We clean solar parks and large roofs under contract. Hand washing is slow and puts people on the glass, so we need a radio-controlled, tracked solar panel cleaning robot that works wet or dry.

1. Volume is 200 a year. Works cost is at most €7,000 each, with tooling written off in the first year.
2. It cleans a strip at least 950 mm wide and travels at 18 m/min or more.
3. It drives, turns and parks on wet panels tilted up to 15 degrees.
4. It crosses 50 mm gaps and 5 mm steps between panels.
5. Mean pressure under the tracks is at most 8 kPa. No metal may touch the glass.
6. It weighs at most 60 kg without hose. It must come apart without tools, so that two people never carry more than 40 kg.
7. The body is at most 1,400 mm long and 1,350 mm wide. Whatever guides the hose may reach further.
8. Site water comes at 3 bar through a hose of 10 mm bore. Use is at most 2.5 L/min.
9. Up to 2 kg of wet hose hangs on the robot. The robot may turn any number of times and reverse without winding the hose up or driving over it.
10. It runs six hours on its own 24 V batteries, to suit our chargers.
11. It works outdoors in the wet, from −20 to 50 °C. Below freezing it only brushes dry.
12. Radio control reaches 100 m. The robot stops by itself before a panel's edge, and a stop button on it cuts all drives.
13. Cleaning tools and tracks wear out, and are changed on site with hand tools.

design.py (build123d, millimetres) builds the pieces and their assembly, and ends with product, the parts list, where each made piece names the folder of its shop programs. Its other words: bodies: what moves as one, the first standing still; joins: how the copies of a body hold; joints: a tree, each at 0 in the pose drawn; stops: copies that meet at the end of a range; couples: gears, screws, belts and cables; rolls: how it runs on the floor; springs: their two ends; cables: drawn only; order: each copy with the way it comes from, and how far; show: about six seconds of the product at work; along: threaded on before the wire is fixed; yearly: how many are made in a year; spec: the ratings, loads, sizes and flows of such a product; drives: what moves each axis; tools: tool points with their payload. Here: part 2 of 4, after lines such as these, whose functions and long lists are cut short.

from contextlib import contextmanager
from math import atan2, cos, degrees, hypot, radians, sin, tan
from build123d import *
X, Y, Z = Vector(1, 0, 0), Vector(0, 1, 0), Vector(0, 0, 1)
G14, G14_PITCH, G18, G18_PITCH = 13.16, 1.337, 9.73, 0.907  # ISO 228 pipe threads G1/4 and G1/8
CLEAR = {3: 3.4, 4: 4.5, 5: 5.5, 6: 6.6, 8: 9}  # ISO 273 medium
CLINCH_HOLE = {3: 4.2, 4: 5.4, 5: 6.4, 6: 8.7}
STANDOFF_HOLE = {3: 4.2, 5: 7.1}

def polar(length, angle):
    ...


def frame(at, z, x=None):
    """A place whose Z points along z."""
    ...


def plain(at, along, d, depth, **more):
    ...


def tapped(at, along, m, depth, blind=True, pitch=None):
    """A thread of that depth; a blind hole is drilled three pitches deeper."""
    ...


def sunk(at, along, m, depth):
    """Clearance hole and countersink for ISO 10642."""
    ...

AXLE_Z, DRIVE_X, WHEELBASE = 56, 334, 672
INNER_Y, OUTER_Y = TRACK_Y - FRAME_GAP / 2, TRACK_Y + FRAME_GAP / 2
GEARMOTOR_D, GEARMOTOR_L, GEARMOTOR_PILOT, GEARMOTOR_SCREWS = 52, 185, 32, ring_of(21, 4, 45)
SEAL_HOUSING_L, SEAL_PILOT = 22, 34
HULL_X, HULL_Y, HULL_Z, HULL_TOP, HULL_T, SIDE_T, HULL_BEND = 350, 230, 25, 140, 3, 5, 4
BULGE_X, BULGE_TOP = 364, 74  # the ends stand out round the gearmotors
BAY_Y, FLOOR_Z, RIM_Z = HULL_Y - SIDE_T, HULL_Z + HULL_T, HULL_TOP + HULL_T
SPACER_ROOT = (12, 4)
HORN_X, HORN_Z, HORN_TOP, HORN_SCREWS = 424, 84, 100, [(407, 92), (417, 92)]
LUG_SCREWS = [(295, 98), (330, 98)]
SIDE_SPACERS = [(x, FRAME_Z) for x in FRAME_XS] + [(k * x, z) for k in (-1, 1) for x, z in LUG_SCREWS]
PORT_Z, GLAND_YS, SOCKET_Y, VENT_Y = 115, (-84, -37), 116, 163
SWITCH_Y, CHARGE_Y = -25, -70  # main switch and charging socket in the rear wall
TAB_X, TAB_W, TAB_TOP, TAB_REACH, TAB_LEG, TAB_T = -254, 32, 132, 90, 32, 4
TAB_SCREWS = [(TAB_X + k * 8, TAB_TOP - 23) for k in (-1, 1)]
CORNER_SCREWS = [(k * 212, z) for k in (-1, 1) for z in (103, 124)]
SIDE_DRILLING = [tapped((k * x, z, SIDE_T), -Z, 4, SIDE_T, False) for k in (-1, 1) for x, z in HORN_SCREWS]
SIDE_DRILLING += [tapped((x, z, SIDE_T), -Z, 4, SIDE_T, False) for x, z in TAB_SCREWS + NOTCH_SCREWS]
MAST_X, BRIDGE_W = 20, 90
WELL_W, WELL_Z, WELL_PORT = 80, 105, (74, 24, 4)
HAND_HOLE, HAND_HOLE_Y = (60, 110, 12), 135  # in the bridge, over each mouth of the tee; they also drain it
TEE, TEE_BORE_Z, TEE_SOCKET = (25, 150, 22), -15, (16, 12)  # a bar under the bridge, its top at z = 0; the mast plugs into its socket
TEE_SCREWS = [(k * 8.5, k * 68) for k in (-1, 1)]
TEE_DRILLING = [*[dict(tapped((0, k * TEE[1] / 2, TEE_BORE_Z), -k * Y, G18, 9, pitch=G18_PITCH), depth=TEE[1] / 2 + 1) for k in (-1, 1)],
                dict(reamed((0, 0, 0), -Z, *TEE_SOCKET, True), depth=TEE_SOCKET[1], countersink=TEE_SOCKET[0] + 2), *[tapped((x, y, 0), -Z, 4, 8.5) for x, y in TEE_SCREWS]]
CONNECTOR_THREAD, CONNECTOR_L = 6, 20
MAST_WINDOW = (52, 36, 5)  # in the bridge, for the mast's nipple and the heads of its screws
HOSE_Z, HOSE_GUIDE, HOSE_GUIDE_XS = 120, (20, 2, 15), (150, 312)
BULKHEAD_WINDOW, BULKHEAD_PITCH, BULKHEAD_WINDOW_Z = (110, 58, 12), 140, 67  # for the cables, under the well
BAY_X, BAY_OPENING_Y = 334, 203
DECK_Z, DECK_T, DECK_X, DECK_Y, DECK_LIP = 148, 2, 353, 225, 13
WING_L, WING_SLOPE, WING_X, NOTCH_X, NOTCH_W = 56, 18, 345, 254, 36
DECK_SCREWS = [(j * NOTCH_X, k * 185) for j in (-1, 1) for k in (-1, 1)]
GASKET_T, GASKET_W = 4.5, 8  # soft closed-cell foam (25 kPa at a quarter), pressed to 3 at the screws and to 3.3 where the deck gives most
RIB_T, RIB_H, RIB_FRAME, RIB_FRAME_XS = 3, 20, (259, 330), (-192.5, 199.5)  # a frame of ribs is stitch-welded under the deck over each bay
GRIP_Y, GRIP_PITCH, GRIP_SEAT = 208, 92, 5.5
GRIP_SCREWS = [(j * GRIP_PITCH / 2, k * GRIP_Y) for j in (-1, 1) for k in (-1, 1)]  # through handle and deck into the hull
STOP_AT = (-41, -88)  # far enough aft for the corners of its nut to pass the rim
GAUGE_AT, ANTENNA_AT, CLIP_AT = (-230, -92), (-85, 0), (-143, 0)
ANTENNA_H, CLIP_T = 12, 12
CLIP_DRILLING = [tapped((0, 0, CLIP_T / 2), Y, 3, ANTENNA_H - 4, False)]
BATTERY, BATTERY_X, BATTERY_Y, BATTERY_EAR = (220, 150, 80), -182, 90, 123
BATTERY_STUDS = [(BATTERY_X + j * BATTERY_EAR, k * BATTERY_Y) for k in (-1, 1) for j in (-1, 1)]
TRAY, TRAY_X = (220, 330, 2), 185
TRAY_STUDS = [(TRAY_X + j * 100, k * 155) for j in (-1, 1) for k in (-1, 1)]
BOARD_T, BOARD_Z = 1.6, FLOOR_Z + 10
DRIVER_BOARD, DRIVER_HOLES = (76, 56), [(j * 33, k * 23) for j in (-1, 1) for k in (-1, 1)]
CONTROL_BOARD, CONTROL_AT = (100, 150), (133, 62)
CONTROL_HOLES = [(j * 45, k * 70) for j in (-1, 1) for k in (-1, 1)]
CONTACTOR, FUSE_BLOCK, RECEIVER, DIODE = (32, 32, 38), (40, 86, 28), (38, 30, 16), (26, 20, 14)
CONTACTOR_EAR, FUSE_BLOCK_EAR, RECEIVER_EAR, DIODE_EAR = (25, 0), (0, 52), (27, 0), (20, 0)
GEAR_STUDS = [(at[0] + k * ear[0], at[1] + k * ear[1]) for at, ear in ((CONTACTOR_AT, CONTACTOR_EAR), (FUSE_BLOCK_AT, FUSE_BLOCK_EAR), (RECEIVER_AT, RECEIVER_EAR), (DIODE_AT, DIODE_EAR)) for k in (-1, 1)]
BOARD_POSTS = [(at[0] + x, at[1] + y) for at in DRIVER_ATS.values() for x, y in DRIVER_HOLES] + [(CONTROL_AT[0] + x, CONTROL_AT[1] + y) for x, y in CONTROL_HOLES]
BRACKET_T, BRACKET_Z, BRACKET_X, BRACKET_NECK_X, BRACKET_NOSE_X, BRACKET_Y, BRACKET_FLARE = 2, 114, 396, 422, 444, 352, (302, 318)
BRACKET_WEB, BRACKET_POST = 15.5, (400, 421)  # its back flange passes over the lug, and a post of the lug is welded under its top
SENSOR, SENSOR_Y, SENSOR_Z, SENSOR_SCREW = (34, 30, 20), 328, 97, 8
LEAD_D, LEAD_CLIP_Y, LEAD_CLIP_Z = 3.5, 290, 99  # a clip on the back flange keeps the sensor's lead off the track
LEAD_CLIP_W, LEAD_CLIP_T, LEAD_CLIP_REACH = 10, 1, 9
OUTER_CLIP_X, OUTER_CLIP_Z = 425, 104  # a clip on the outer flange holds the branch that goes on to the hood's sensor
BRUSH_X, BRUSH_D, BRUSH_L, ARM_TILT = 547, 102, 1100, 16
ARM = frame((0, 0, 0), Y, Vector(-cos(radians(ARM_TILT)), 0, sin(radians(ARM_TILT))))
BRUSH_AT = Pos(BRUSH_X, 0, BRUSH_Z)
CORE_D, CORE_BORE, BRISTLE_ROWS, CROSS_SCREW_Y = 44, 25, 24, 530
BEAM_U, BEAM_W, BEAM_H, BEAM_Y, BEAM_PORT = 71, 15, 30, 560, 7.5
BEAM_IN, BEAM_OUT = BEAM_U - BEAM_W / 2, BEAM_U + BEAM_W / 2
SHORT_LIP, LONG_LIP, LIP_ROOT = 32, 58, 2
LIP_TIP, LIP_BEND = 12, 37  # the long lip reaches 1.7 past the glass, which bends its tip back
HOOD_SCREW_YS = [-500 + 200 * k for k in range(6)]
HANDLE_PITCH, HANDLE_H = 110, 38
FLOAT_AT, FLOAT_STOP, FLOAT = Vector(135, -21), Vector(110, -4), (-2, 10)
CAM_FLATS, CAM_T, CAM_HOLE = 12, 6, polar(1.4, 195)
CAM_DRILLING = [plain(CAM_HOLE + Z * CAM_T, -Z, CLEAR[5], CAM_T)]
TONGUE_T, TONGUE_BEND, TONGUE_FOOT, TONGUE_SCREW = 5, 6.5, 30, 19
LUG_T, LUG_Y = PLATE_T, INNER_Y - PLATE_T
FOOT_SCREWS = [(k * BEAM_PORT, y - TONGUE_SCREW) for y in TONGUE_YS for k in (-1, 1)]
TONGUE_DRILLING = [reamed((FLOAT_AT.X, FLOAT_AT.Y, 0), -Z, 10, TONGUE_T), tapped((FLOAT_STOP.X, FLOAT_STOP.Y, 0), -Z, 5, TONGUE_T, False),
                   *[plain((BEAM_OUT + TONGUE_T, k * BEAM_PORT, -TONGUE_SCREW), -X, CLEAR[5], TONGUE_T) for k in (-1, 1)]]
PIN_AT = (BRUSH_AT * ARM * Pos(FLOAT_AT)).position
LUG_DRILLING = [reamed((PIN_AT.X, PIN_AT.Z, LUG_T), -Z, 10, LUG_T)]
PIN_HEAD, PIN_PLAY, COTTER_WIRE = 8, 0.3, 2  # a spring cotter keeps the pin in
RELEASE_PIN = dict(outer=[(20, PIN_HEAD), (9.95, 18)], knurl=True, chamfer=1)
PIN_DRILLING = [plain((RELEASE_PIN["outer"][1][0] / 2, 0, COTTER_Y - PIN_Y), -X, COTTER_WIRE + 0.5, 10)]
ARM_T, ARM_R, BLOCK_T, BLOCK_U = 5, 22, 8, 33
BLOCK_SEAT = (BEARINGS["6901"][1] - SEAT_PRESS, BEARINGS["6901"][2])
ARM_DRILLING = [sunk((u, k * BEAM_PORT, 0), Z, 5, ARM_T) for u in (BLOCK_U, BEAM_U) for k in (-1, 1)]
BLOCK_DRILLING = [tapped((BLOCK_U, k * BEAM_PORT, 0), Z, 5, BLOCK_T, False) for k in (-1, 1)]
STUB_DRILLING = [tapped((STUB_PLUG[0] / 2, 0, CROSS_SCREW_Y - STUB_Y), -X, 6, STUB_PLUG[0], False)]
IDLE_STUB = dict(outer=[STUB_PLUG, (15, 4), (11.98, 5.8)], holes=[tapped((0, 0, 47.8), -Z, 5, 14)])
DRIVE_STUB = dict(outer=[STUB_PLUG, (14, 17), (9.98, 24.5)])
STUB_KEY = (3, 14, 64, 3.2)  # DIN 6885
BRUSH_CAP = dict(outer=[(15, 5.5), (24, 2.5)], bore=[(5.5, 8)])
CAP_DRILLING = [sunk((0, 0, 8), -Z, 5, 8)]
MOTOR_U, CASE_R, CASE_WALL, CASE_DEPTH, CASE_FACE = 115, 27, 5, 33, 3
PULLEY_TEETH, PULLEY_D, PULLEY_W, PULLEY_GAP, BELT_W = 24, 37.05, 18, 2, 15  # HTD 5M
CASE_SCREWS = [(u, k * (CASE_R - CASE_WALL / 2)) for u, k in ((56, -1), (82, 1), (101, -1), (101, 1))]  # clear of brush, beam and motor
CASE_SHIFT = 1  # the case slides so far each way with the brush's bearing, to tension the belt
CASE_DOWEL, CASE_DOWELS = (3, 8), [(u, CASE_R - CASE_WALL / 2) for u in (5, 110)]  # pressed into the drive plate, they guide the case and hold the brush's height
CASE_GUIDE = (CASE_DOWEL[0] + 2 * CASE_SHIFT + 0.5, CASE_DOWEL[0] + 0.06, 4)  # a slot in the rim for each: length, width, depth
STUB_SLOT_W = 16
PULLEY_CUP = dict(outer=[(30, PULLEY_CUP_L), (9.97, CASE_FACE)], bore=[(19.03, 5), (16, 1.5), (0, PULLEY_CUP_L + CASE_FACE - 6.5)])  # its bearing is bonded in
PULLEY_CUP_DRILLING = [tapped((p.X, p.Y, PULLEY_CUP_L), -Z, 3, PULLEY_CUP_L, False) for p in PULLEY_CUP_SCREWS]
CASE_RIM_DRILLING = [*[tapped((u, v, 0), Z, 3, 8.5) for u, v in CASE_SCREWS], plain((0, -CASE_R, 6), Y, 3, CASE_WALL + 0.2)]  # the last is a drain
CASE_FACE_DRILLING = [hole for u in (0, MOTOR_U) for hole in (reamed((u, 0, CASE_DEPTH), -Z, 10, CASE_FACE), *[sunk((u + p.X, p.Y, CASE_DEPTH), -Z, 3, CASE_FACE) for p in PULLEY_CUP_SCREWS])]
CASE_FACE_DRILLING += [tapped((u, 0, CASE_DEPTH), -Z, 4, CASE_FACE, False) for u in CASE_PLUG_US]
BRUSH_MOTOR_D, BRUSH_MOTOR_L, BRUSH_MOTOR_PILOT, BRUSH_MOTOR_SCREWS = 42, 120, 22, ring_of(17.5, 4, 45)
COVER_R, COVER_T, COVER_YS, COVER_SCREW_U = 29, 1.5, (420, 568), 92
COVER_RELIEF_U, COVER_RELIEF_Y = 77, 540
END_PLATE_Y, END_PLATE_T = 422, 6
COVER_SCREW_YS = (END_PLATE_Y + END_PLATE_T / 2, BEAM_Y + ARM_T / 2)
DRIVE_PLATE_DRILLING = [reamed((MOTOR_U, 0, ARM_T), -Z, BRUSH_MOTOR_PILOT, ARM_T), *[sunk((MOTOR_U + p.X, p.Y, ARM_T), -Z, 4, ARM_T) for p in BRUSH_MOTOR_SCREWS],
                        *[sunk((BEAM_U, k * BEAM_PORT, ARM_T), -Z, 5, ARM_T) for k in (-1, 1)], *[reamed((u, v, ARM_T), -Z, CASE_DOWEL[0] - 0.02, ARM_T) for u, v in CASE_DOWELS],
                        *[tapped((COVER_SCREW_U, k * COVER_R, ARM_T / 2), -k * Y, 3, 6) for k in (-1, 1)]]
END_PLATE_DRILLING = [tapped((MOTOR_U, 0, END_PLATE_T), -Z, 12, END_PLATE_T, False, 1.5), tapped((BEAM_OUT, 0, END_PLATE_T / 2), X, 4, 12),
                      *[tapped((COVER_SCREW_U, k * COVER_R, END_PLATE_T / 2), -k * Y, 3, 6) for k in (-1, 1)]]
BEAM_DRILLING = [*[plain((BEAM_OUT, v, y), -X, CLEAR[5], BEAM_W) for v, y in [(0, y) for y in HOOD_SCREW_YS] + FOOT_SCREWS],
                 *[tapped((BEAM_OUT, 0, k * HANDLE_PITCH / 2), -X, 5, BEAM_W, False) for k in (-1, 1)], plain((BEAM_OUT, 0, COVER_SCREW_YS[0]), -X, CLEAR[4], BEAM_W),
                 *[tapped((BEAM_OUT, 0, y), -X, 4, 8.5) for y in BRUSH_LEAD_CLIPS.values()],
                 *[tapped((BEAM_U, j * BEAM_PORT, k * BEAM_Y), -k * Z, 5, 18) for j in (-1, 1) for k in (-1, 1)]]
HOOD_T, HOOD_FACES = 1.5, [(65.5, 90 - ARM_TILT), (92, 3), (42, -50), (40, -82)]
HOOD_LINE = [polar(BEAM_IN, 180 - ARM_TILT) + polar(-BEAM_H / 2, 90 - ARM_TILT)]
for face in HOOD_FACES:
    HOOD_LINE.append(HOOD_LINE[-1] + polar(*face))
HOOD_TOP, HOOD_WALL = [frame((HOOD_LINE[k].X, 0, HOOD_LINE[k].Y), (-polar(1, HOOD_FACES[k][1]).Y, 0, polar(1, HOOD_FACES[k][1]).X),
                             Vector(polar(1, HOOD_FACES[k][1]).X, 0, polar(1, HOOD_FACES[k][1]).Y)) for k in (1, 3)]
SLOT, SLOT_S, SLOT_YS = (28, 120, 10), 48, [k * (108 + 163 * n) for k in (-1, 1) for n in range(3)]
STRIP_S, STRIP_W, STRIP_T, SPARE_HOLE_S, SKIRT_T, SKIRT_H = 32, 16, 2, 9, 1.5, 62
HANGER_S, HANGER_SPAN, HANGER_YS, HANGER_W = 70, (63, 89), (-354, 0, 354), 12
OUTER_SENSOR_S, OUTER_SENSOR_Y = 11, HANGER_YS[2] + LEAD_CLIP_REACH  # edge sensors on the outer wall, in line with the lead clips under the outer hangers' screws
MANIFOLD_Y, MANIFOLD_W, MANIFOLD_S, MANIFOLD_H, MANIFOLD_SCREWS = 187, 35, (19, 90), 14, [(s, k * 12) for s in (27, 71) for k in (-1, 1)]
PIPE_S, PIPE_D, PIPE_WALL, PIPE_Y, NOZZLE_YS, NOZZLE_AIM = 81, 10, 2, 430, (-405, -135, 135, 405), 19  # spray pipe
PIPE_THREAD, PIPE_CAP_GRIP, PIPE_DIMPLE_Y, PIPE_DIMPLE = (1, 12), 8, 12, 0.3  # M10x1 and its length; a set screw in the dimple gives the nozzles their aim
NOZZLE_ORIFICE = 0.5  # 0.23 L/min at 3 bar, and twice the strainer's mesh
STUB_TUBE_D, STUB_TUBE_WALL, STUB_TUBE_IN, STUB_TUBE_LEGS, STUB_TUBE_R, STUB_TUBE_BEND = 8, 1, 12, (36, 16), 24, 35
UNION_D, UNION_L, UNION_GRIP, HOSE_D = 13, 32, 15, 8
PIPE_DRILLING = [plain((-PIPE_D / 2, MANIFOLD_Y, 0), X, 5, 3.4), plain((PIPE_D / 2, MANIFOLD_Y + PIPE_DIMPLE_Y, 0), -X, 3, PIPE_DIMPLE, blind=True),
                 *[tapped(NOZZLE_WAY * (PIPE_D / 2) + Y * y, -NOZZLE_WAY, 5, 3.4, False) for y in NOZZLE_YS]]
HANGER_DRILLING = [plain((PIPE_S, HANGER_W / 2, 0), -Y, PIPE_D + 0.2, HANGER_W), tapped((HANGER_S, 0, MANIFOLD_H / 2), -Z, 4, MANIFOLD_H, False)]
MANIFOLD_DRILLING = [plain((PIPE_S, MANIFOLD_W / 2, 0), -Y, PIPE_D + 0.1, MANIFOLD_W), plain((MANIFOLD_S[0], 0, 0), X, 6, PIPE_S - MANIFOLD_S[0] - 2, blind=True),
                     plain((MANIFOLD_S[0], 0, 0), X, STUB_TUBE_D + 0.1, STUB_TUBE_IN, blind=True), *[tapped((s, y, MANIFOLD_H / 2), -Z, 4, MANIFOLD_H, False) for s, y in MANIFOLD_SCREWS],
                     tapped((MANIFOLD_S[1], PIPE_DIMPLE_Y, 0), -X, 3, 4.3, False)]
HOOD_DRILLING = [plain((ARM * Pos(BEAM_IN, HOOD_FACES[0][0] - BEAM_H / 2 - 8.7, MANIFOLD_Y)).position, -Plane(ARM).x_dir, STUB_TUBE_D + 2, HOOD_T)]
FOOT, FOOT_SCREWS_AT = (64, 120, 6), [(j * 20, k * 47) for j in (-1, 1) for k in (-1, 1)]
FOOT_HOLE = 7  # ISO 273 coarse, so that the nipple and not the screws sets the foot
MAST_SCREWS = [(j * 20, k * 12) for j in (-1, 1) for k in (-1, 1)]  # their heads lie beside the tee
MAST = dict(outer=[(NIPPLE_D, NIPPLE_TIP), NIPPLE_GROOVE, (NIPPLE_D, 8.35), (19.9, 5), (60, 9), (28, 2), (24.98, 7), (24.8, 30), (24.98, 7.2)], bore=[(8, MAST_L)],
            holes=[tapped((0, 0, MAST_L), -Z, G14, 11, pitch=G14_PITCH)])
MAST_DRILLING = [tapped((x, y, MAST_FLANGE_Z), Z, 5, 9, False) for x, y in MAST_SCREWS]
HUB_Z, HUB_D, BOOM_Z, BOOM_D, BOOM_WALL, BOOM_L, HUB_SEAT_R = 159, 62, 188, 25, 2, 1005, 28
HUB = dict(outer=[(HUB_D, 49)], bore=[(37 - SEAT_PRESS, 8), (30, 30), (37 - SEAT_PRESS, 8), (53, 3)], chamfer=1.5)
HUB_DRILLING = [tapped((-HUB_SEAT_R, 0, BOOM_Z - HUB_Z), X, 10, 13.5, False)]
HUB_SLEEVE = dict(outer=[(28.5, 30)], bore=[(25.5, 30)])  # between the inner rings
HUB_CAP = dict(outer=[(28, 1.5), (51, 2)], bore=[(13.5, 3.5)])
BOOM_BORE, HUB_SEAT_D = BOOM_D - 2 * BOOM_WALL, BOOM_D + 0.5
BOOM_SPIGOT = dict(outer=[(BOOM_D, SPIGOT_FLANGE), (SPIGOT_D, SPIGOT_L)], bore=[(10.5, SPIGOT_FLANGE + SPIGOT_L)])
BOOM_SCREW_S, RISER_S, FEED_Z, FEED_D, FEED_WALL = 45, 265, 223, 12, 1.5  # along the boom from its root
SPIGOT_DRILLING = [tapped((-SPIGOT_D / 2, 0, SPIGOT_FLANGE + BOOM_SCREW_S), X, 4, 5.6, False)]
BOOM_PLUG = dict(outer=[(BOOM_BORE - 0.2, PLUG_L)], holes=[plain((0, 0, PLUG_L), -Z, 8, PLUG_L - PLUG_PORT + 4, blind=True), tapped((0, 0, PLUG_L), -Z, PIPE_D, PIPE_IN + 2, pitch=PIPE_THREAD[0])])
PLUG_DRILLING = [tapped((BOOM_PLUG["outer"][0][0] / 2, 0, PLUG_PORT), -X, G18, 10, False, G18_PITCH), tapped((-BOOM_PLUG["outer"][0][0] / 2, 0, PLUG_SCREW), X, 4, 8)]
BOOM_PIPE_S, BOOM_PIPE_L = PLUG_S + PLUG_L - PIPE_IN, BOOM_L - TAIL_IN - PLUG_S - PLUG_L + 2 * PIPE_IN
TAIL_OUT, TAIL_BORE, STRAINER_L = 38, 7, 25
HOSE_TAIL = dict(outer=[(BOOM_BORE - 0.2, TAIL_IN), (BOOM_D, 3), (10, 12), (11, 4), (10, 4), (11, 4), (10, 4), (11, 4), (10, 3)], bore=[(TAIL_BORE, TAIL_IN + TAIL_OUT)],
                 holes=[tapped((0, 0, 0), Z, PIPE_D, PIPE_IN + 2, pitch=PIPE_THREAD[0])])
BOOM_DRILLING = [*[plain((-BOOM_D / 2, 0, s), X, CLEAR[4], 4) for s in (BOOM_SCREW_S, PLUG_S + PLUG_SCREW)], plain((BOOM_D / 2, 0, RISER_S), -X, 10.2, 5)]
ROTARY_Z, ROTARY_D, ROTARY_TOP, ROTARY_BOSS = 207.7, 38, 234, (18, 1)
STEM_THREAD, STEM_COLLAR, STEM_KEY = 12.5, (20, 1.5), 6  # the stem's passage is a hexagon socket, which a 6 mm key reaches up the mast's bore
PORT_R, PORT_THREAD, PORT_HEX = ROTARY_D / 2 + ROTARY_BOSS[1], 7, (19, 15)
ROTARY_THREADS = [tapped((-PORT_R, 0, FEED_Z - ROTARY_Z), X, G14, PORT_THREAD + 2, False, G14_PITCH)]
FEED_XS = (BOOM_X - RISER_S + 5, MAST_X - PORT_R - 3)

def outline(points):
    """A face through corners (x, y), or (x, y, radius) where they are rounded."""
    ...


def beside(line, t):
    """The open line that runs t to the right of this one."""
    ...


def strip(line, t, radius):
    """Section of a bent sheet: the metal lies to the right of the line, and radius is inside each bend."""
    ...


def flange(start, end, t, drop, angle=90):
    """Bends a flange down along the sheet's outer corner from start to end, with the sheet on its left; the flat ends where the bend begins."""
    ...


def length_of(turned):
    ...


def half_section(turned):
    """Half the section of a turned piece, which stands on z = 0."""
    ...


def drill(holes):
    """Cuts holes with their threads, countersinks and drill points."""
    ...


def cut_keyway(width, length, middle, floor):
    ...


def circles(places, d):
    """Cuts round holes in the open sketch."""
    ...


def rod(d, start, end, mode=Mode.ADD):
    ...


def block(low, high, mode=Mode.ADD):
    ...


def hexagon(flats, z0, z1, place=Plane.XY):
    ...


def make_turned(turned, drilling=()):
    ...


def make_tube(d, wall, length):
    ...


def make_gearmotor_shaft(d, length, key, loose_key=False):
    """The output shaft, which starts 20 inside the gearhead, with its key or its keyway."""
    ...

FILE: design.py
def make_shaft_seal():
    with BuildPart() as piece:
        revolve(Plane.XZ * outline([(11, 0), (11, 7), (6.4, 7), (6.4, 4), (5.8, 2), (6.6, 1), (7.4, 1), (7.4, 5.5), (9.5, 5.5), (9.5, 0)]), Axis.Z)
    return piece.part


# ================================================================ Hull and deck
def make_hull_floor():
    knee = BULGE_TOP + BULGE_X - HULL_X
    end = [(BULGE_X, HULL_Z), (BULGE_X, BULGE_TOP), (HULL_X, knee), (HULL_X, HULL_TOP)]
    with BuildPart() as piece:
        extrude(Plane.XZ * strip(end[::-1] + [(-x, z) for x, z in end], HULL_T, HULL_BEND), amount=BAY_Y, both=True)
        drill([plain((x, y, FLOOR_Z), -Z, 5, HULL_T) for x, y in BATTERY_STUDS + TRAY_STUDS])
        drill([plain((k * HULL_X, k * y, PORT_Z), -k * X, d, HULL_T) for k in (-1, 1) for y, d in ((GLAND_YS[0], 12.3), (GLAND_YS[1], 12.3), (SOCKET_Y, 16.3), (VENT_Y, 16.3))])
        drill([plain((k * HULL_X, y, z), -k * X, CLINCH_HOLE[4], HULL_T) for k in (-1, 1) for y, z in CORNER_SCREWS])
        drill([plain((-HULL_X, y, PORT_Z), X, d, HULL_T) for y, d in ((SWITCH_Y, 16.3), (CHARGE_Y, 20.3))])
    return piece.part


def make_hull_side():
    """It stands 2 proud of the floor for a fillet weld; the horns carry the sensor brackets."""
    end = [(BULGE_X + 2, HULL_Z - 2, 8), (BULGE_X + 2, HORN_Z, 4), (HORN_X, HORN_Z, 3), (HORN_X, HORN_TOP, 3), (HULL_X + 2, HORN_TOP, 4), (HULL_X + 2, HULL_TOP - 10, 2), (HULL_X, HULL_TOP, 0)]
    with BuildPart() as piece:
        with BuildSketch():
            add(outline(end + [(-x, z, r) for x, z, r in end[::-1]]))
            circles(SIDE_SPACERS, SPACER_ROOT[0] + 0.1)
            circles([(DRIVE_X, AXLE_Z)], SEAL_PILOT + 0.1)
            with Locations((MAST_X, WELL_Z + WELL_PORT[1] / 2)):
                RectangleRounded(*WELL_PORT, mode=Mode.SUBTRACT)
        extrude(amount=SIDE_T)
        drill(SIDE_DRILLING + SIDE_MOTOR_DRILLING)
    return piece.part


SIDE_MOTOR_DRILLING = [plain((DRIVE_X + p.X, AXLE_Z + p.Y, SIDE_T), -Z, CLEAR[4], SIDE_T) for p in GEARMOTOR_SCREWS]


def make_bulkhead():
    with BuildPart() as piece:
        with BuildSketch():
            Rectangle(2 * BAY_Y - 0.4, HULL_TOP - FLOOR_Z)
            with Locations((0, BULKHEAD_WINDOW_Z - (FLOOR_Z + HULL_TOP) / 2)), GridLocations(BULKHEAD_PITCH, 0, 3, 1):
                RectangleRounded(*BULKHEAD_WINDOW, mode=Mode.SUBTRACT)
        extrude(amount=HULL_T)
    return piece.part


def make_well_floor():
    with BuildPart() as piece:
        with BuildSketch():
            Rectangle(WELL_W, 2 * BAY_Y - 0.4)
        extrude(amount=HULL_T)
    return piece.part


def make_hose_guide():
    return make_tube(*HOSE_GUIDE)


def make_hull_rim():
    """Two bay openings, with ears for the screws of deck and handles, and between them a bridge that carries mast and tee over the well."""
    ear_x, ear_y = DECK_SCREWS[-1]
    with BuildPart() as piece:
        with BuildSketch():
            Rectangle(2 * HULL_X, 2 * HULL_Y - 4)
            for k in (-1, 1):
                near = MAST_X + k * BRIDGE_W / 2
                grip = [(near, GRIP_Y - 13, 8), (-GRIP_PITCH / 2 - 13, GRIP_Y - 13, 3), (-GRIP_PITCH / 2 - 13, BAY_OPENING_Y, 3)] if k < 0 else [(near, BAY_OPENING_Y, 8)]
                side = [*grip, (k * (ear_x - 13), BAY_OPENING_Y, 4), (k * (ear_x - 13), ear_y - 13, 10), (k * (ear_x + 13), ear_y - 13, 10), (k * (ear_x + 13), BAY_OPENING_Y, 4), (k * BAY_X, BAY_OPENING_Y, 8)]
                add(outline(side + [(x, -y, r) for x, y, r in side[::-1]]), mode=Mode.SUBTRACT)
            with Locations((MAST_X, 0)):
                RectangleRounded(*MAST_WINDOW, mode=Mode.SUBTRACT)
            circles([(MAST_X + x, y) for x, y in TEE_SCREWS], CLEAR[4])
            circles([(MAST_X + x, y) for x, y in FOOT_SCREWS_AT], CLINCH_HOLE[6])
            circles(DECK_SCREWS + GRIP_SCREWS, STANDOFF_HOLE[5])
            with Locations((MAST_X, -HAND_HOLE_Y), (MAST_X, HAND_HOLE_Y)):
                RectangleRounded(*HAND_HOLE, mode=Mode.SUBTRACT)
        extrude(amount=HULL_T)
    return piece.part


def make_deck_gasket():
    with BuildPart() as piece:
        with BuildSketch():
            RectangleRounded(2 * HULL_X - 4, 2 * DECK_Y - 4, 6)
            inner_x, inner_y = HULL_X - 2 - GASKET_W, DECK_Y - 2 - GASKET_W
            edges = [-inner_x, *[MAST_X + k * BRIDGE_W / 2 + n for k, n in ((-1, 0), (-1, GASKET_W), (1, -GASKET_W), (1, 0))], inner_x]
            for x0, x1 in zip(edges[::2], edges[1::2]):
                with Locations(((x0 + x1) / 2, 0)):
                    RectangleRounded(x1 - x0, 2 * inner_y, 4, mode=Mode.SUBTRACT)
        extrude(amount=GASKET_T)
    return piece.part


def make_deck():
    """Its top is z = 0. A lip at each end, and a sloping wing in three parts at each side."""
    lip, wing = DECK_X - 2 * DECK_T, DECK_Y - 2 * DECK_T * tan(radians(WING_SLOPE / 2))
    spans = [(-WING_X, -NOTCH_X - NOTCH_W / 2), (-NOTCH_X + NOTCH_W / 2, NOTCH_X - NOTCH_W / 2), (NOTCH_X + NOTCH_W / 2, WING_X)]
    with BuildPart() as piece:
        with BuildSketch():
            Rectangle(2 * lip, 2 * (wing - 3))
            for x0, x1 in spans:
                with Locations(((x0 + x1) / 2, 0)):
                    Rectangle(x1 - x0, 2 * wing)
            with Locations((MAST_X, 0)):
                RectangleRounded(FOOT[0] + 2, FOOT[1] + 2, 2, mode=Mode.SUBTRACT)
            circles(DECK_SCREWS + GRIP_SCREWS, CLEAR[5])
            circles([STOP_AT], 16.3)
            circles([GAUGE_AT, ANTENNA_AT], 12.3)
            circles([CLIP_AT], CLEAR[3])
        extrude(amount=-DECK_T)
        for k in (-1, 1):
            flange((k * DECK_X, -k * (wing - 3), 0), (k * DECK_X, k * (wing - 3), 0), DECK_T, DECK_LIP)
            for x0, x1 in spans:
                flange((k * x1, k * DECK_Y, 0), (k * x0, k * DECK_Y, 0), DECK_T, WING_L, WING_SLOPE)
        fillet([e for e in piece.edges() if abs(e.center().Y) > DECK_Y + 45 and abs(e.length - DECK_T) < 1e-3], 7)
    return piece.part


def make_rib(length):
    with BuildPart() as piece:
        with BuildSketch():
            Rectangle(length, RIB_H)
        extrude(amount=RIB_T)
    return piece.part


def make_cross_rib():
    return make_rib(RIB_FRAME[1] + RIB_T)


def make_long_rib():
    return make_rib(RIB_FRAME[0] - RIB_T)


def make_guard_tab():
    """Keeps the hose off the right track. Its outer corner is the origin."""
    with BuildPart() as piece:
        extrude(Plane.YZ * strip([(-TAB_REACH, 0), (0, 0), (0, -TAB_LEG)], TAB_T, TAB_T), amount=TAB_W / 2, both=True)
        drill([plain((x - TAB_X, 0, z - TAB_TOP), -Y, CLEAR[4], TAB_T) for x, z in TAB_SCREWS])
    return piece.part


def make_antenna_clip():
    with BuildPart() as piece:
        with BuildSketch():
            add(outline([(-9, 0), (9, 0), (9, ANTENNA_H + 4, 2), (-9, ANTENNA_H + 4, 2)]))
            with Locations((0, ANTENNA_H + 4)):
                SlotOverall(16.2, 8.2, rotation=90, mode=Mode.SUBTRACT)
        extrude(amount=CLIP_T)
        drill(CLIP_DRILLING)
    return piece.part


def make_board_tray():
    with BuildPart() as piece:
        with BuildSketch():
            with Locations((TRAY_X, 0)):
                RectangleRounded(TRAY[0], TRAY[1], 5)
            circles(TRAY_STUDS, CLEAR[5])
            circles(BOARD_POSTS, STANDOFF_HOLE[3])
            circles(GEAR_STUDS, 4)
        extrude(amount=TRAY[2])
    return piece.part


def make_board(size, holes):
    with BuildPart() as piece:
        with BuildSketch():
            Rectangle(*size)
            circles(holes, 3.2)
        extrude(amount=BOARD_T)
    return piece.part


def make_motor_driver_board():
    return make_board(DRIVER_BOARD, DRIVER_HOLES)


def make_control_board():
    return make_board(CONTROL_BOARD, CONTROL_HOLES)


def make_brush_lug(face):
    """The flanks of the notch meet the flats of the stop cam at the ends of the float. face: the side, 0 or 1, that is countersunk."""
    pin, stop = Vector(PIN_AT.X, PIN_AT.Z), (BRUSH_AT * ARM * Pos(FLOAT_STOP)).position - PIN_AT
    middle = degrees(atan2(stop.Z, stop.X))
    flank = [[tuple(pin + polar(r, middle + turn) + polar(CAM_FLATS / 2 + k * CAM_HOLE.Y, middle + turn + k * 90))[:2] for r in (20.5, far)] for turn, k, far in zip(FLOAT, (-1, 1), (38, 47))]
    (x0, z), (x1, _) = LUG_SCREWS
    (post0, post1), top = BRACKET_POST, BRACKET_Z - BRACKET_T
    with BuildPart() as piece:
        with BuildSketch():
            add(outline([(x0 - 12, z - 11, 6), (374, z - 16, 6), (374, 43, 3), (flank[0][1][0], 58, 3), (*flank[0][1], 1), (*flank[0][0], 1.5), (*flank[1][0], 1.5), (*flank[1][1], 1),
                         (flank[1][1][0], 107, 2), (432, 107, 2), (430, z, 3), (post1, z, 3), (post1, top), (post0, top), (post0, z, 1), (385, z, 10), (x1 + 15, z + 11, 10), (x0 - 12, z + 11, 6)]))
        extrude(amount=LUG_T)
        drill(lug_drilling(face))
    return piece.part


def lug_drilling(face):
    return LUG_DRILLING + [sunk((x, z, face * LUG_T), (1 - 2 * face) * Z, 6, LUG_T) for x, z in LUG_SCREWS]


def make_brush_lug_a():
    return make_brush_lug(0)


def make_brush_lug_b():
    return make_brush_lug(1)


def make_sensor_bracket(hand):
    """Its top is z = 0; it reaches to the left for hand 1, to the right for -1."""
    t, y0 = BRACKET_T, BAY_Y - BRACKET_T
    root = BRACKET_X + 2 * t
    with BuildPart() as piece:
        with BuildSketch():
            add(outline([(root + 2, y0 + 2 * t), (BRACKET_NECK_X, y0 + 2 * t), (BRACKET_NECK_X, BRACKET_FLARE[0], 2), (BRACKET_NOSE_X, BRACKET_FLARE[1], 2), (BRACKET_NOSE_X, BRACKET_Y - 2 * t),
                         (root + 2, BRACKET_Y - 2 * t), (root + 2, BRACKET_Y - 3 * t), (root, BRACKET_Y - 3 * t), (root, y0 + 3 * t), (root + 2, y0 + 3 * t)]))
        extrude(amount=-t)
        flange((root + 2, y0, 0), (BRACKET_NECK_X, y0, 0), t, BRACKET_Z - HORN_Z)
        flange((BRACKET_NOSE_X, BRACKET_Y, 0), (root + 2, BRACKET_Y, 0), t, 17)
        flange((BRACKET_X, BRACKET_Y - 3 * t, 0), (BRACKET_X, y0 + 3 * t, 0), t, 28)
        extrude(Plane.YZ.offset(BRACKET_X - 1) * outline([(y0, -13), (HULL_Y + 5, -13), (HULL_Y + 12, -BRACKET_WEB), (INNER_Y + 8, -BRACKET_WEB, 3), (INNER_Y + 20, -30), (y0, -30)]), amount=t + 2, mode=Mode.SUBTRACT)
        drill([plain((x, y0, z - BRACKET_Z), Y, CLEAR[4], t) for x, z in HORN_SCREWS])
        drill([plain((BRACKET_X, SENSOR_Y + k * SENSOR_SCREW, SENSOR_Z - BRACKET_Z), X, CLEAR[3] if k else 7, t) for k in (-1, 0, 1)])
        drill([plain((BRACKET_X, LEAD_CLIP_Y, LEAD_CLIP_Z - BRACKET_Z), X, CLINCH_HOLE[4], t)])
        drill([plain((OUTER_CLIP_X, BRACKET_Y, OUTER_CLIP_Z - BRACKET_Z), -Y, CLINCH_HOLE[4], t)])
        if hand < 0:
            mirror(about=Plane.XZ, mode=Mode.REPLACE)
    return piece.part


def make_left_sensor_bracket():
    return make_sensor_bracket(1)


def make_right_sensor_bracket():
    return make_sensor_bracket(-1)


SENSOR_THREADS = [tapped((0, k * SENSOR_SCREW, 0), X, 3, 8) for k in (-1, 1)]


def make_edge_sensor():
    with BuildPart() as piece:
        block((0, -SENSOR[1] / 2, -SENSOR[2] / 2), (SENSOR[0], SENSOR[1] / 2, SENSOR[2] / 2))
        fillet(piece.edges().filter_by(Axis.X), 2)
        rod(18, (22, 0, 0), (22, 0, -SENSOR[2] / 2 - 3))
        drill(SENSOR_THREADS)
    return piece.part


def make_lead_clip(d):
    """A P-clip. It lies on z = 0, with its screw at the origin and the lead along X."""
    radius = d / 2 + LEAD_CLIP_T
    with BuildPart() as piece:
        with BuildSketch(Plane.YZ):
            with Locations((LEAD_CLIP_REACH, 0)):
                Rectangle(LEAD_CLIP_REACH + LEAD_CLIP_W / 2, 2 * LEAD_CLIP_T, align=(Align.MAX, Align.MIN))
            with Locations((LEAD_CLIP_REACH, radius)):
                Circle(radius)
                Circle(d / 2, mode=Mode.SUBTRACT)
        extrude(amount=LEAD_CLIP_W / 2, both=True)
        drill([plain((0, 0, 0), Z, CLEAR[4], 2 * LEAD_CLIP_T)])
    return piece.part


def make_eared_box(size, ear, hole, t=3):
    """A housing on two mounting ears."""
    with BuildPart() as piece:
        with BuildSketch():
            RectangleRounded(size[0], size[1], 3)
        extrude(amount=size[2])
        with BuildSketch():
            SlotCenterToCenter(2 * hypot(*ear), 3 * hole, rotation=degrees(atan2(ear[1], ear[0])))
            circles([ear, (-ear[0], -ear[1])], hole)
        extrude(amount=t)
    return piece.part


def make_battery():
    with BuildPart() as piece:
        add(make_eared_box(BATTERY, (BATTERY_EAR, 0), 6))
        block((BATTERY[0] / 2 - 30, -9, BATTERY[2]), (BATTERY[0] / 2 - 8, 9, BATTERY[2] + 12))  # XT60 socket
    return piece.part


def make_contactor():
    return make_eared_box(CONTACTOR, CONTACTOR_EAR, 4.5)


def make_fuse_block():
    return make_eared_box(FUSE_BLOCK, FUSE_BLOCK_EAR, 4.5)


def make_radio_receiver():
    return make_eared_box(RECEIVER, RECEIVER_EAR, 4.5)


def make_charging_diode():
    return make_eared_box(DIODE, DIODE_EAR, 4.5)


def make_deck_handle():
    """A folding handle, its bail lying outward."""
    half = GRIP_PITCH / 2
    with BuildPart() as piece:
        with BuildLine(Plane.XY.offset(5)) as bail:
            FilletPolyline((-half, 0), (-half + 2, 20), (half - 2, 20), (half, 0), radius=9)
        with BuildSketch(Plane(bail.line @ 0, z_dir=bail.line % 0)):
            Circle(3.5)
        sweep()
        for k in (-1, 1):
            rod(14, (k * half, 0, 0), (k * half, 0, 11))
        block((-half, -3, 0), (half, 3, 3))
        for k in (-1, 1):
            rod(CLEAR[5], (k * half, 0, 0), (k * half, 0, GRIP_SEAT), Mode.SUBTRACT)
            rod(9.5, (k * half, 0, GRIP_SEAT), (k * half, 0, 11), Mode.SUBTRACT)
    return piece.part

def make_stop_button():
    with BuildPart() as piece:
        revolve(half_section(dict(outer=[(15, 18), (16, 14), (24, 5), (14, 4)])).moved(Pos(0, 0, -32)), Axis.Z)
        with BuildSketch(Plane.XY.offset(9)):
            SlotOverall(32, 9, rotation=25)
            SlotOverall(32, 9, rotation=115)
        extrude(amount=8)
    return piece.part


def make_battery_gauge():
    with BuildPart() as piece:
        with BuildSketch():
            RectangleRounded(32, 24, 2)
        extrude(amount=4)
        rod(12, (0, 0, 0), (0, 0, -12))
    return piece.part


def make_antenna():
    """A folding whip on a hinge bar, lying aft."""
    with BuildPart() as piece:
        rod(7, (0, -62, 4), (0, 62, 4))
        revolve(half_section(dict(outer=[(12, 12), (16, 2), (11, ANTENNA_H + 3)])).moved(Pos(0, 0, -12)), Axis.Z)
        rod(8, (0, 0, ANTENNA_H), (-76, 0, ANTENNA_H))
        add(Solid.revolve(half_section(dict(outer=[(20, 26)], chamfer=2)), 360, Axis.Z).moved(frame((-75, 0, ANTENNA_H), -X)))
    return piece.part


def make_panel_fitting(thread, inside, flats, d, length):
    """A socket or vent that screws through a wall, whose outer face is z = 0."""
    with BuildPart() as piece:
        revolve(half_section(dict(outer=[(thread, inside), (d, length)])).moved(Pos(0, 0, -inside)), Axis.Z)
        hexagon(flats, 0, 3)
    return piece.part


def make_brush_socket():
    return make_panel_fitting(16, 14, 20, 17, 28)


def make_charging_socket():
    return make_panel_fitting(20, 16, 26, 24, 12)


def make_main_switch():
    with BuildPart() as piece:
        revolve(half_section(dict(outer=[(15, 12), (16, 14), (19, 2), (12, 1.5)])).moved(Pos(0, 0, -26)), Axis.Z)
    return piece.part


def make_vent_plug():
    return make_panel_fitting(16, 14, 20, 16.5, 28)


# ================================================================ Brush units
def beam_section():
    """A 15 x 30 profile with two screw ports, five grooves and a T-slot for the wiper."""
    with BuildSketch() as section:
        with Locations((BEAM_U, 0)):
            RectangleRounded(BEAM_W, BEAM_H, 1)
        with Locations(*[(u, k * BEAM_PORT) for u in (BEAM_IN, BEAM_OUT) for k in (-1, 1)], (BEAM_U, BEAM_H / 2)):
            RectangleRounded(3.4, 3.4, 0.5, mode=Mode.SUBTRACT)
        with Locations((BEAM_U, -BEAM_H / 2)):
            Rectangle(3, 4, mode=Mode.SUBTRACT)
        with Locations((BEAM_U, -BEAM_H / 2 + 2.5)):
            RectangleRounded(6, 2, 0.5, mode=Mode.SUBTRACT)
        circles([(BEAM_U, k * BEAM_PORT) for k in (-1, 1)], 4.2)
    return section.sketch


def make_brush_beam():
    with BuildPart() as piece:
        extrude(beam_section(), amount=BEAM_Y, both=True)
        drill(BEAM_DRILLING)
    return piece.part


def make_squeegee(long_lip):
    """Its head slides into the beam. The short lip stands square to the beam; the long one hangs plumb."""
    u, v = BEAM_U, -BEAM_H / 2
    knee = Vector(BEAM_OUT, v - LIP_ROOT) + polar(LONG_LIP - LIP_TIP, -90 - ARM_TILT)
    tip = knee + polar(LIP_TIP, LIP_BEND - 90 - ARM_TILT)
    front = [knee - polar(1.4, LIP_BEND / 2 - ARM_TILT), tip - polar(1.2, LIP_BEND - ARM_TILT)]
    head = [(1.35, v), (1.35, v + 1.55), (2.8, v + 1.55), (2.8, v + 3.3)]
    lips = [(BEAM_IN, v), (BEAM_IN, v - SHORT_LIP), (BEAM_IN + 1.5, v - SHORT_LIP), (BEAM_IN + LIP_ROOT, v - LIP_ROOT)]
    lips += [(BEAM_OUT - LIP_ROOT, v - LIP_ROOT), (front[0].X, front[0].Y, 16), (front[1].X, front[1].Y), (tip.X, tip.Y), (knee.X, knee.Y, 15)] if long_lip else []
    lips += [(BEAM_OUT, v - LIP_ROOT), (BEAM_OUT, v)]
    with BuildPart() as piece:
        extrude(outline([(u - du, y) for du, y in head[::-1]] + lips + [(u + du, y) for du, y in head]), amount=BEAM_Y - 0.5, both=True)
    return piece.part


def make_wiper():
    return make_squeegee(True)


def make_splash_lip():
    return make_squeegee(False)


def make_hood():
    with BuildPart() as piece:
        extrude(Plane.XZ * strip(HOOD_LINE, HOOD_T, HOOD_T), amount=BRUSH_L / 2, both=True)
        with BuildSketch(Plane(HOOD_TOP)):
            with Locations(*[(SLOT_S, y) for y in SLOT_YS]):
                RectangleRounded(*SLOT)
            with Locations(*[(HANGER_S, y) for y in HANGER_YS], *[(s, MANIFOLD_Y + y) for s, y in MANIFOLD_SCREWS]):
                Circle(CLEAR[4] / 2)
        extrude(amount=-HOOD_T, mode=Mode.SUBTRACT)
        with BuildSketch(Plane(HOOD_WALL)):
            with Locations(*[(STRIP_S, y) for y in HOOD_SCREW_YS]):
                Circle(CLINCH_HOLE[4] / 2)
            with Locations(*[(OUTER_SENSOR_S, k * OUTER_SENSOR_Y + j * SENSOR_SCREW) for k in (-1, 1) for j in (-1, 1)]):
                Circle(CLEAR[3] / 2)
            with Locations(*[(SPARE_HOLE_S, y) for y in HOOD_SCREW_YS]):
                Circle(CLEAR[4] / 2)
        extrude(amount=-HOOD_T, mode=Mode.SUBTRACT)
        with BuildSketch(Plane(ARM * frame((BEAM_IN, 0, 0), X, Y))):
            with Locations(*[(0, y) for y in HOOD_SCREW_YS], *FOOT_SCREWS):
                Circle(CLINCH_HOLE[5] / 2)
            with Locations((0, COVER_SCREW_YS[0])):
                Circle(4.5)
        extrude(amount=-HOOD_T, mode=Mode.SUBTRACT)
        drill(HOOD_DRILLING)
    return piece.part


def make_hood_end_cap():
    inside = beside(HOOD_LINE, HOOD_T + 0.1)
    start = inside[0] + polar(BEAM_H, HOOD_FACES[0][1])
    with BuildPart() as piece:
        with BuildSketch():
            add(outline([(start.X, start.Y), *[(p.X, p.Y, HOOD_T) for p in inside[1:-1]], (inside[-1].X, inside[-1].Y), (0, inside[-1].Y)]))
            Circle(BRUSH_D / 2 + 2, mode=Mode.SUBTRACT)
        extrude(amount=HOOD_T)
    return piece.part


def make_long_strip(width, t):
    with BuildPart() as piece:
        with BuildSketch():
            with Locations(((width - STRIP_W) / 2, 0)):
                RectangleRounded(width, BRUSH_L, 2)
            circles([(0, y) for y in HOOD_SCREW_YS], CLEAR[4])
        extrude(amount=t)
    return piece.part


def make_clamp_strip():
    return make_long_strip(STRIP_W, STRIP_T)


def make_skirt():
    return make_long_strip(SKIRT_H, SKIRT_T)


def make_brush_tongue():
    """Its outer face is z = 0, and its foot lies on the beam."""
    root, half = BEAM_OUT + TONGUE_T + TONGUE_BEND + 1, BEAM_H / 2
    u, v, _ = FLOAT_AT
    with BuildPart() as piece:
        extrude(Plane.XZ * strip([(BEAM_OUT, -TONGUE_FOOT), (BEAM_OUT, 0), (root, 0)], TONGUE_T, TONGUE_BEND), amount=half, both=True)
        extrude(outline([(root, -half), (root + 10, -half, 10), (u + 6, v - 19, 12), (u + 20, v + 5, 12), (FLOAT_STOP.X + 4, half - 4, 15), (root + 10, half, 10), (root, half)]), amount=-TONGUE_T)
        drill(TONGUE_DRILLING)
    return piece.part


def make_stop_cam():
    with BuildPart() as piece:
        hexagon(CAM_FLATS, 0, CAM_T)
        drill(CAM_DRILLING)
    return piece.part


def make_release_pin():
    return make_turned(RELEASE_PIN, PIN_DRILLING)


def make_spring_cotter():
    """Its straight leg runs along X through the pin, and the other presses on the pin's side."""
    with BuildPart() as piece:
        with BuildLine() as wire:
            FilletPolyline((-12, 0), (37, 0), (37, 9), (26, 9), (10, 2.5), (3, 5.8), (-3, 5.8), (-8, 2.5), (-13, 7), radius=3)
        with BuildSketch(Plane(wire.line @ 0, z_dir=wire.line % 0)):
            Circle(COTTER_WIRE / 2)
        sweep()
    return piece.part


def make_bearing_arm():
    with BuildPart() as piece:
        with BuildSketch():
            add(outline([(-ARM_R, -ARM_R - 2, ARM_R), (BEAM_OUT + 1, -BEAM_H / 2 - 1, 2), (BEAM_OUT + 1, BEAM_H / 2 + 1, 2), (-ARM_R, ARM_R + 2, ARM_R)]))
            circles([(0, 0)], 20)
        extrude(amount=ARM_T)
        drill(ARM_DRILLING)
    return piece.part


def bearing_block_outline():
    with BuildSketch() as plan:
        add(outline([(-17, -17, 16), (BLOCK_U + 8, -15, 4), (BLOCK_U + 8, 15, 4), (-17, 17, 16)]))
        circles([(0, 0)], 20)
    return plan.sketch


def make_bearing_block():
    # The bearing goes in from z = 0, and the arm shuts it in
    with BuildPart() as piece:
        extrude(bearing_block_outline(), amount=BLOCK_T)
        rod(BLOCK_SEAT[0], (0, 0, 0), (0, 0, BLOCK_SEAT[1]), Mode.SUBTRACT)
        drill(BLOCK_DRILLING)
    return piece.part


def make_idle_stub():
    return make_turned(IDLE_STUB, STUB_DRILLING)


def make_drive_stub():
    with BuildPart() as piece:
        revolve(half_section(DRIVE_STUB), Axis.Z)
        cut_keyway(*STUB_KEY)
        drill(STUB_DRILLING)
    return piece.part


def make_brush_cap():
    return make_turned(BRUSH_CAP, CAP_DRILLING)


def make_drive_plate():
    """Two countersunk screws centre it on the beam, as they do the arm at the other end."""
    with BuildPart() as piece:
        with BuildSketch():
            with Locations((MOTOR_U / 2, 0)):
                SlotCenterToCenter(MOTOR_U, 2 * COVER_R)
            SlotCenterToCenter(2 * CASE_SHIFT, STUB_SLOT_W, mode=Mode.SUBTRACT)
            with Locations(*CASE_SCREWS):
                SlotCenterToCenter(2 * CASE_SHIFT, 3.6, mode=Mode.SUBTRACT)
        extrude(amount=ARM_T)
        drill(DRIVE_PLATE_DRILLING)
    return piece.part


def make_belt_case():
    with BuildPart() as piece:
        with BuildSketch():
            with Locations((MOTOR_U / 2, 0)):
                SlotCenterToCenter(MOTOR_U, 2 * CASE_R)
        extrude(amount=CASE_DEPTH)
        with BuildSketch():
            with Locations(((MOTOR_U + CASE_SHIFT) / 2, 0)):
                SlotCenterToCenter(MOTOR_U + CASE_SHIFT, 2 * (CASE_R - CASE_WALL))
        extrude(amount=CASE_DEPTH - CASE_FACE, mode=Mode.SUBTRACT)
        with BuildSketch():
            with Locations(*CASE_DOWELS):
                SlotOverall(*CASE_GUIDE[:2])
        extrude(amount=CASE_GUIDE[2], mode=Mode.SUBTRACT)
        drill(CASE_RIM_DRILLING + CASE_FACE_DRILLING)
    return piece.part


def make_pulley_cup():
    return make_turned(PULLEY_CUP, PULLEY_CUP_DRILLING)


def make_motor_end_plate():
    nose = MOTOR_U + COVER_R
    with BuildPart() as piece:
        extrude(outline([(BEAM_OUT, -COVER_R, 1), (nose, -COVER_R, COVER_R), (nose, COVER_R, COVER_R), (BEAM_OUT, COVER_R, 1)]), amount=END_PLATE_T)
        drill(END_PLATE_DRILLING)
    return piece.part


def make_motor_cover():
    """Rolled round the motor; the upper leg is cut back along the beam, and reaches the hood only at the drive plate."""
    with BuildPart() as piece:
        with BuildSketch(Plane.XY.offset(COVER_YS[0])):
            with BuildLine():
                Line((BEAM_OUT + 2, -COVER_R), (MOTOR_U, -COVER_R))
                CenterArc((MOTOR_U, 0), COVER_R, -90, 180)
                Polyline((MOTOR_U, COVER_R), (BEAM_IN + 1.5, COVER_R), (BEAM_IN + 1.5, COVER_R + COVER_T), (MOTOR_U, COVER_R + COVER_T))
                CenterArc((MOTOR_U, 0), COVER_R + COVER_T, -90, 180)
                Polyline((MOTOR_U, -COVER_R - COVER_T), (BEAM_OUT + 2, -COVER_R - COVER_T), (BEAM_OUT + 2, -COVER_R))
            make_face()
        extrude(amount=COVER_YS[1] - COVER_YS[0], dir=Z)
        block((BEAM_IN, 0, COVER_YS[0]), (COVER_RELIEF_U, COVER_R + COVER_T, COVER_RELIEF_Y), Mode.SUBTRACT)
        drill([plain((COVER_SCREW_U, k * COVER_R, y), k * Y, CLEAR[3], COVER_T + 0.5) for k in (-1, 1) for y in COVER_SCREW_YS])
    return piece.part


def make_roller_brush():
    # Nylon tufts on an aluminium tube core, bare round the two cross screws; drawn as solid rows
    with BuildPart() as piece:
        with BuildSketch():
            Circle(BRUSH_D / 2)
            with PolarLocations(CORE_D / 2, BRISTLE_ROWS, 180 / BRISTLE_ROWS):
                Rectangle(BRUSH_D, 1.5, align=(Align.MIN, Align.CENTER), mode=Mode.SUBTRACT)
            Circle(CORE_BORE / 2, mode=Mode.SUBTRACT)
        extrude(amount=BRUSH_L / 2 - 1, both=True)
        for k in (-1, 1):
            rod(12, (20, 0, k * CROSS_SCREW_Y), (BRUSH_D, 0, k * CROSS_SCREW_Y), Mode.SUBTRACT)
            rod(6.4, (0, 0, k * CROSS_SCREW_Y), (21, 0, k * CROSS_SCREW_Y), Mode.SUBTRACT)
    return piece.part


BRUSH_MOTOR_THREADS = [tapped(p, -Z, 4, 8) for p in BRUSH_MOTOR_SCREWS]


def make_brush_gearmotor():
    with BuildPart() as piece:
        revolve(half_section(dict(outer=[(BRUSH_MOTOR_D + 3, BRUSH_MOTOR_L - 45), (BRUSH_MOTOR_D, 45), (BRUSH_MOTOR_PILOT - 0.05, 2)], bore=[(0, BRUSH_MOTOR_L - 20), (10.1, 22)])).moved(Pos(0, 0, -BRUSH_MOTOR_L)), Axis.Z)
        drill(BRUSH_MOTOR_THREADS)
    return piece.part


def make_brush_gearmotor_shaft():
    return make_gearmotor_shaft(9.98, 25, (3, 14, 16, 3.2))


PULLEY_THREADS = [tapped((PULLEY_D / 2, 0, PULLEY_W / 2), -X, 4, PULLEY_D / 2 - 6, False)]


def make_brush_pulley():
    with BuildPart() as piece:
        with BuildSketch():
            Circle(PULLEY_D / 2)
            with PolarLocations(PULLEY_D / 2 - 0.5, PULLEY_TEETH):
                Circle(1.6, mode=Mode.SUBTRACT)
        extrude(amount=PULLEY_W)
        for z in (0, PULLEY_W - 1):
            rod(42, (0, 0, z), (0, 0, z + 1))
        rod(10, (0, 0, 0), (0, 0, PULLEY_W), Mode.SUBTRACT)
        block((0, -1.5, 0), (6.4, 1.5, PULLEY_W), Mode.SUBTRACT)
        drill(PULLEY_THREADS)
    return piece.part


def make_brush_belt():
    # Drawn without its teeth
    with BuildPart() as piece:
        with BuildSketch():
            SlotCenterToCenter(MOTOR_U, PULLEY_D + 3.4)
            SlotCenterToCenter(MOTOR_U, PULLEY_D, mode=Mode.SUBTRACT)
        extrude(amount=BELT_W / 2, both=True)
    return piece.part


def make_brush_handle():
    """It stands on x = 0, and its feet lie along Y."""
    foot = HANDLE_PITCH / 2
    with BuildPart() as piece:
        half = [(0, foot + 12), (HANDLE_H, foot - 18, 14), (HANDLE_H, 18 - foot, 14), (0, -foot - 12)]
        extrude(outline(half + [(0, 10 - foot), (HANDLE_H - 12, 27 - foot, 6), (HANDLE_H - 12, foot - 27, 6), (0, foot - 10)]), amount=9, both=True)
        fillet([e for e in piece.edges().filter_by(Plane.XY) if e.center().X > 1], 3)
        for k in (-1, 1):
            rod(CLEAR[5], (0, k * foot, 0), (8, k * foot, 0), Mode.SUBTRACT)
            rod(9.5, (7, k * foot, 0), (HANDLE_H, k * foot, 0), Mode.SUBTRACT)
    return piece.part


def make_spray_pipe():
    with BuildPart() as piece:
        rod(PIPE_D, (0, -PIPE_Y, 0), (0, PIPE_Y, 0))
        rod(PIPE_D - 2 * PIPE_WALL, (0, -PIPE_Y, 0), (0, PIPE_Y, 0), Mode.SUBTRACT)
        drill(PIPE_DRILLING)
    return piece.part


def make_pipe_hanger():
    with BuildPart() as piece:
        block((HANGER_SPAN[0], -HANGER_W / 2, -MANIFOLD_H / 2), (HANGER_SPAN[1], HANGER_W / 2, MANIFOLD_H / 2))
        drill(HANGER_DRILLING)
    return piece.part


def make_spray_manifold():
    with BuildPart() as piece:
        block((MANIFOLD_S[0], -MANIFOLD_W / 2, -MANIFOLD_H / 2), (MANIFOLD_S[1], MANIFOLD_W / 2, MANIFOLD_H / 2))
        drill(MANIFOLD_DRILLING)
    return piece.part


def water_stub_path():
    """From the manifold's socket out through the hood, and down over the beam."""
    corner = Vector(-STUB_TUBE_LEGS[0] - STUB_TUBE_R * tan(radians(STUB_TUBE_BEND / 2)), 0, 0)
    way = Vector(-cos(radians(STUB_TUBE_BEND)), 0, -sin(radians(STUB_TUBE_BEND)))
    return Vector(0, 0, 0), corner, corner + way * (STUB_TUBE_LEGS[1] + STUB_TUBE_R * tan(radians(STUB_TUBE_BEND / 2)))


def make_water_stub():
    with BuildPart() as piece:
        with BuildLine():
            FilletPolyline(*water_stub_path(), radius=STUB_TUBE_R)
        with BuildSketch(Plane.YZ):
            Circle(STUB_TUBE_D / 2)
            Circle(STUB_TUBE_D / 2 - STUB_TUBE_WALL, mode=Mode.SUBTRACT)
        sweep()
    return piece.part


def make_hose_union():
    # The socket for the hose is left out
    return make_turned(dict(outer=[(UNION_D, UNION_L)], bore=[(STUB_TUBE_D, UNION_GRIP), (STUB_TUBE_D - 2 * STUB_TUBE_WALL, UNION_L - UNION_GRIP)]))


def make_fan_nozzle():
    """It screws into a pipe along Y, and sprays along +Z."""
    with BuildPart() as piece:
        rod(5, (0, 0, 1.7), (0, 0, PIPE_D / 2))
        hexagon(8, PIPE_D / 2, 9)
        rod(7, (0, 0, 9), (0, 0, 16))
        rod(2.5, (0, 0, 0), (0, 0, 11), Mode.SUBTRACT)
        rod(1, (0, 0, 11), (0, 0, 14), Mode.SUBTRACT)
        rod(NOZZLE_ORIFICE, (0, 0, 14), (0, 0, 16), Mode.SUBTRACT)
        block((-0.5, -4, 14.5), (0.5, 4, 16), Mode.SUBTRACT)
    return piece.part


def make_pipe_cap():
    with BuildPart() as piece:
        hexagon(12, 0, PIPE_CAP_GRIP + 3)
        rod(PIPE_D, (0, 0, 0), (0, 0, PIPE_CAP_GRIP), Mode.SUBTRACT)
    return piece.part


# ================================================================ Boom
def make_mast_foot():
    with BuildPart() as piece:
        with BuildSketch():
            RectangleRounded(FOOT[0], FOOT[1], 2)
            circles([(0, 0)], 20.1)
            circles(MAST_SCREWS, CLEAR[5])
            circles(FOOT_SCREWS_AT, FOOT_HOLE)
        extrude(amount=FOOT[2])
    return piece.part


def make_mast():
    return make_turned(MAST, MAST_DRILLING)


def make_swivel_hub():
    with BuildPart() as piece:
        revolve(half_section(HUB), Axis.Z)
        rod(HUB_SEAT_D, (-HUB_SEAT_R, 0, BOOM_Z - HUB_Z), (-HUB_D, 0, BOOM_Z - HUB_Z), Mode.SUBTRACT)
        drill(HUB_DRILLING)
    return piece.part


def make_hub_sleeve():
    return make_turned(HUB_SLEEVE)


def make_hub_cap():
    return make_turned(HUB_CAP)


def make_boom_spigot():
    return make_turned(BOOM_SPIGOT, SPIGOT_DRILLING)


def make_boom_tube():
    with BuildPart() as piece:
        add(make_tube(BOOM_D, BOOM_WALL, BOOM_L))
        drill(BOOM_DRILLING)
    return piece.part


def make_boom_plug():
    return make_turned(BOOM_PLUG, PLUG_DRILLING)


def make_boom_pipe():
    return make_tube(PIPE_D, PIPE_WALL, BOOM_PIPE_L)


def make_hose_tail():
    return make_turned(HOSE_TAIL)


def make_inlet_strainer():
    # A gauze thimble, whose rim the flow presses on to the hose tail at z = 0; the gauze across its tip is left out
    return make_bush([(5.8, STRAINER_L - 5), (TAIL_BORE + 0.08, 5), (9, 0.5)], 5, -STRAINER_L)


def make_feed_pipe():
    return make_tube(FEED_D, FEED_WALL, FEED_XS[1] - FEED_XS[0])


def make_riser_elbow():
    """A long push-in elbow; its G1/8 thread ends at z = 0 and its socket opens to +X."""
    top = FEED_Z - BOOM_Z - 4.5
    with BuildPart() as piece:
        revolve(half_section(dict(outer=[(G18, 8), (10, top - 8)])), Axis.Z)
        add(Solid.revolve(half_section(dict(outer=[(14, 25)], bore=[(0, 3), (7, 8), (FEED_D, 14)], chamfer=0.8)), 360, Axis.Z).moved(frame((-6, 0, top), X)))
        rod(6, (0, 0, 0), (0, 0, top), Mode.SUBTRACT)
        rod(6.8, (-3, 0, top), (6, 0, top), Mode.SUBTRACT)
    return piece.part


def make_rotary_joint_body():
    port, foot = FEED_Z - ROTARY_Z, STEM_COLLAR[1] + 0.1
    height = ROTARY_TOP - ROTARY_Z - foot
    with BuildPart() as piece:
        revolve(half_section(dict(outer=[(ROTARY_D, height)], bore=[(12.06, 6), (8, height - 12), (0, 6)], chamfer=1)).moved(Pos(0, 0, foot)), Axis.Z)
        rod(ROTARY_BOSS[0], (5 - PORT_R, 0, port), (-PORT_R, 0, port))
        drill(ROTARY_THREADS)
        rod(7, (0, 0, port), (-PORT_R, 0, port), Mode.SUBTRACT)
    return piece.part


def make_rotary_joint_stem():
    stem = dict(outer=[(G14, STEM_THREAD), STEM_COLLAR, (12, 6)])
    with BuildPart() as piece:
        revolve(half_section(stem).moved(Pos(0, 0, -STEM_THREAD)), Axis.Z)
        with BuildSketch(Plane.XY.offset(-STEM_THREAD)):
            RegularPolygon(STEM_KEY / 2 + 0.05, 6, major_radius=False)
        extrude(amount=length_of(stem), mode=Mode.SUBTRACT)
    return piece.part


def make_feed_connector():
    """Its shoulder is z = 0, and the feed pipe goes in from above."""
    flats, length = PORT_HEX
    with BuildPart() as piece:
        rod(G14, (0, 0, -PORT_THREAD), (0, 0, 0))
        hexagon(flats, 0, length)
        rod(7, (0, 0, -PORT_THREAD), (0, 0, length), Mode.SUBTRACT)
        rod(FEED_D, (0, 0, 3), (0, 0, length), Mode.SUBTRACT)
    return piece.part


def make_water_tee():
    width, length, height = TEE
    with BuildPart() as piece:
        Box(width, length, height, align=(Align.CENTER, Align.CENTER, Align.MAX))
        drill(TEE_DRILLING)
    return piece.part


def make_hose_connector():
    # The socket for the hose is left out
    with BuildPart() as piece:
        rod(G18, (0, 0, -CONNECTOR_THREAD), (0, 0, 0))
        hexagon(13, 0, 6)
        rod(UNION_D, (0, 0, 6), (0, 0, CONNECTOR_L))
        rod(HOSE_D - 2, (0, 0, -CONNECTOR_THREAD), (0, 0, CONNECTOR_L), Mode.SUBTRACT)
    return piece.part
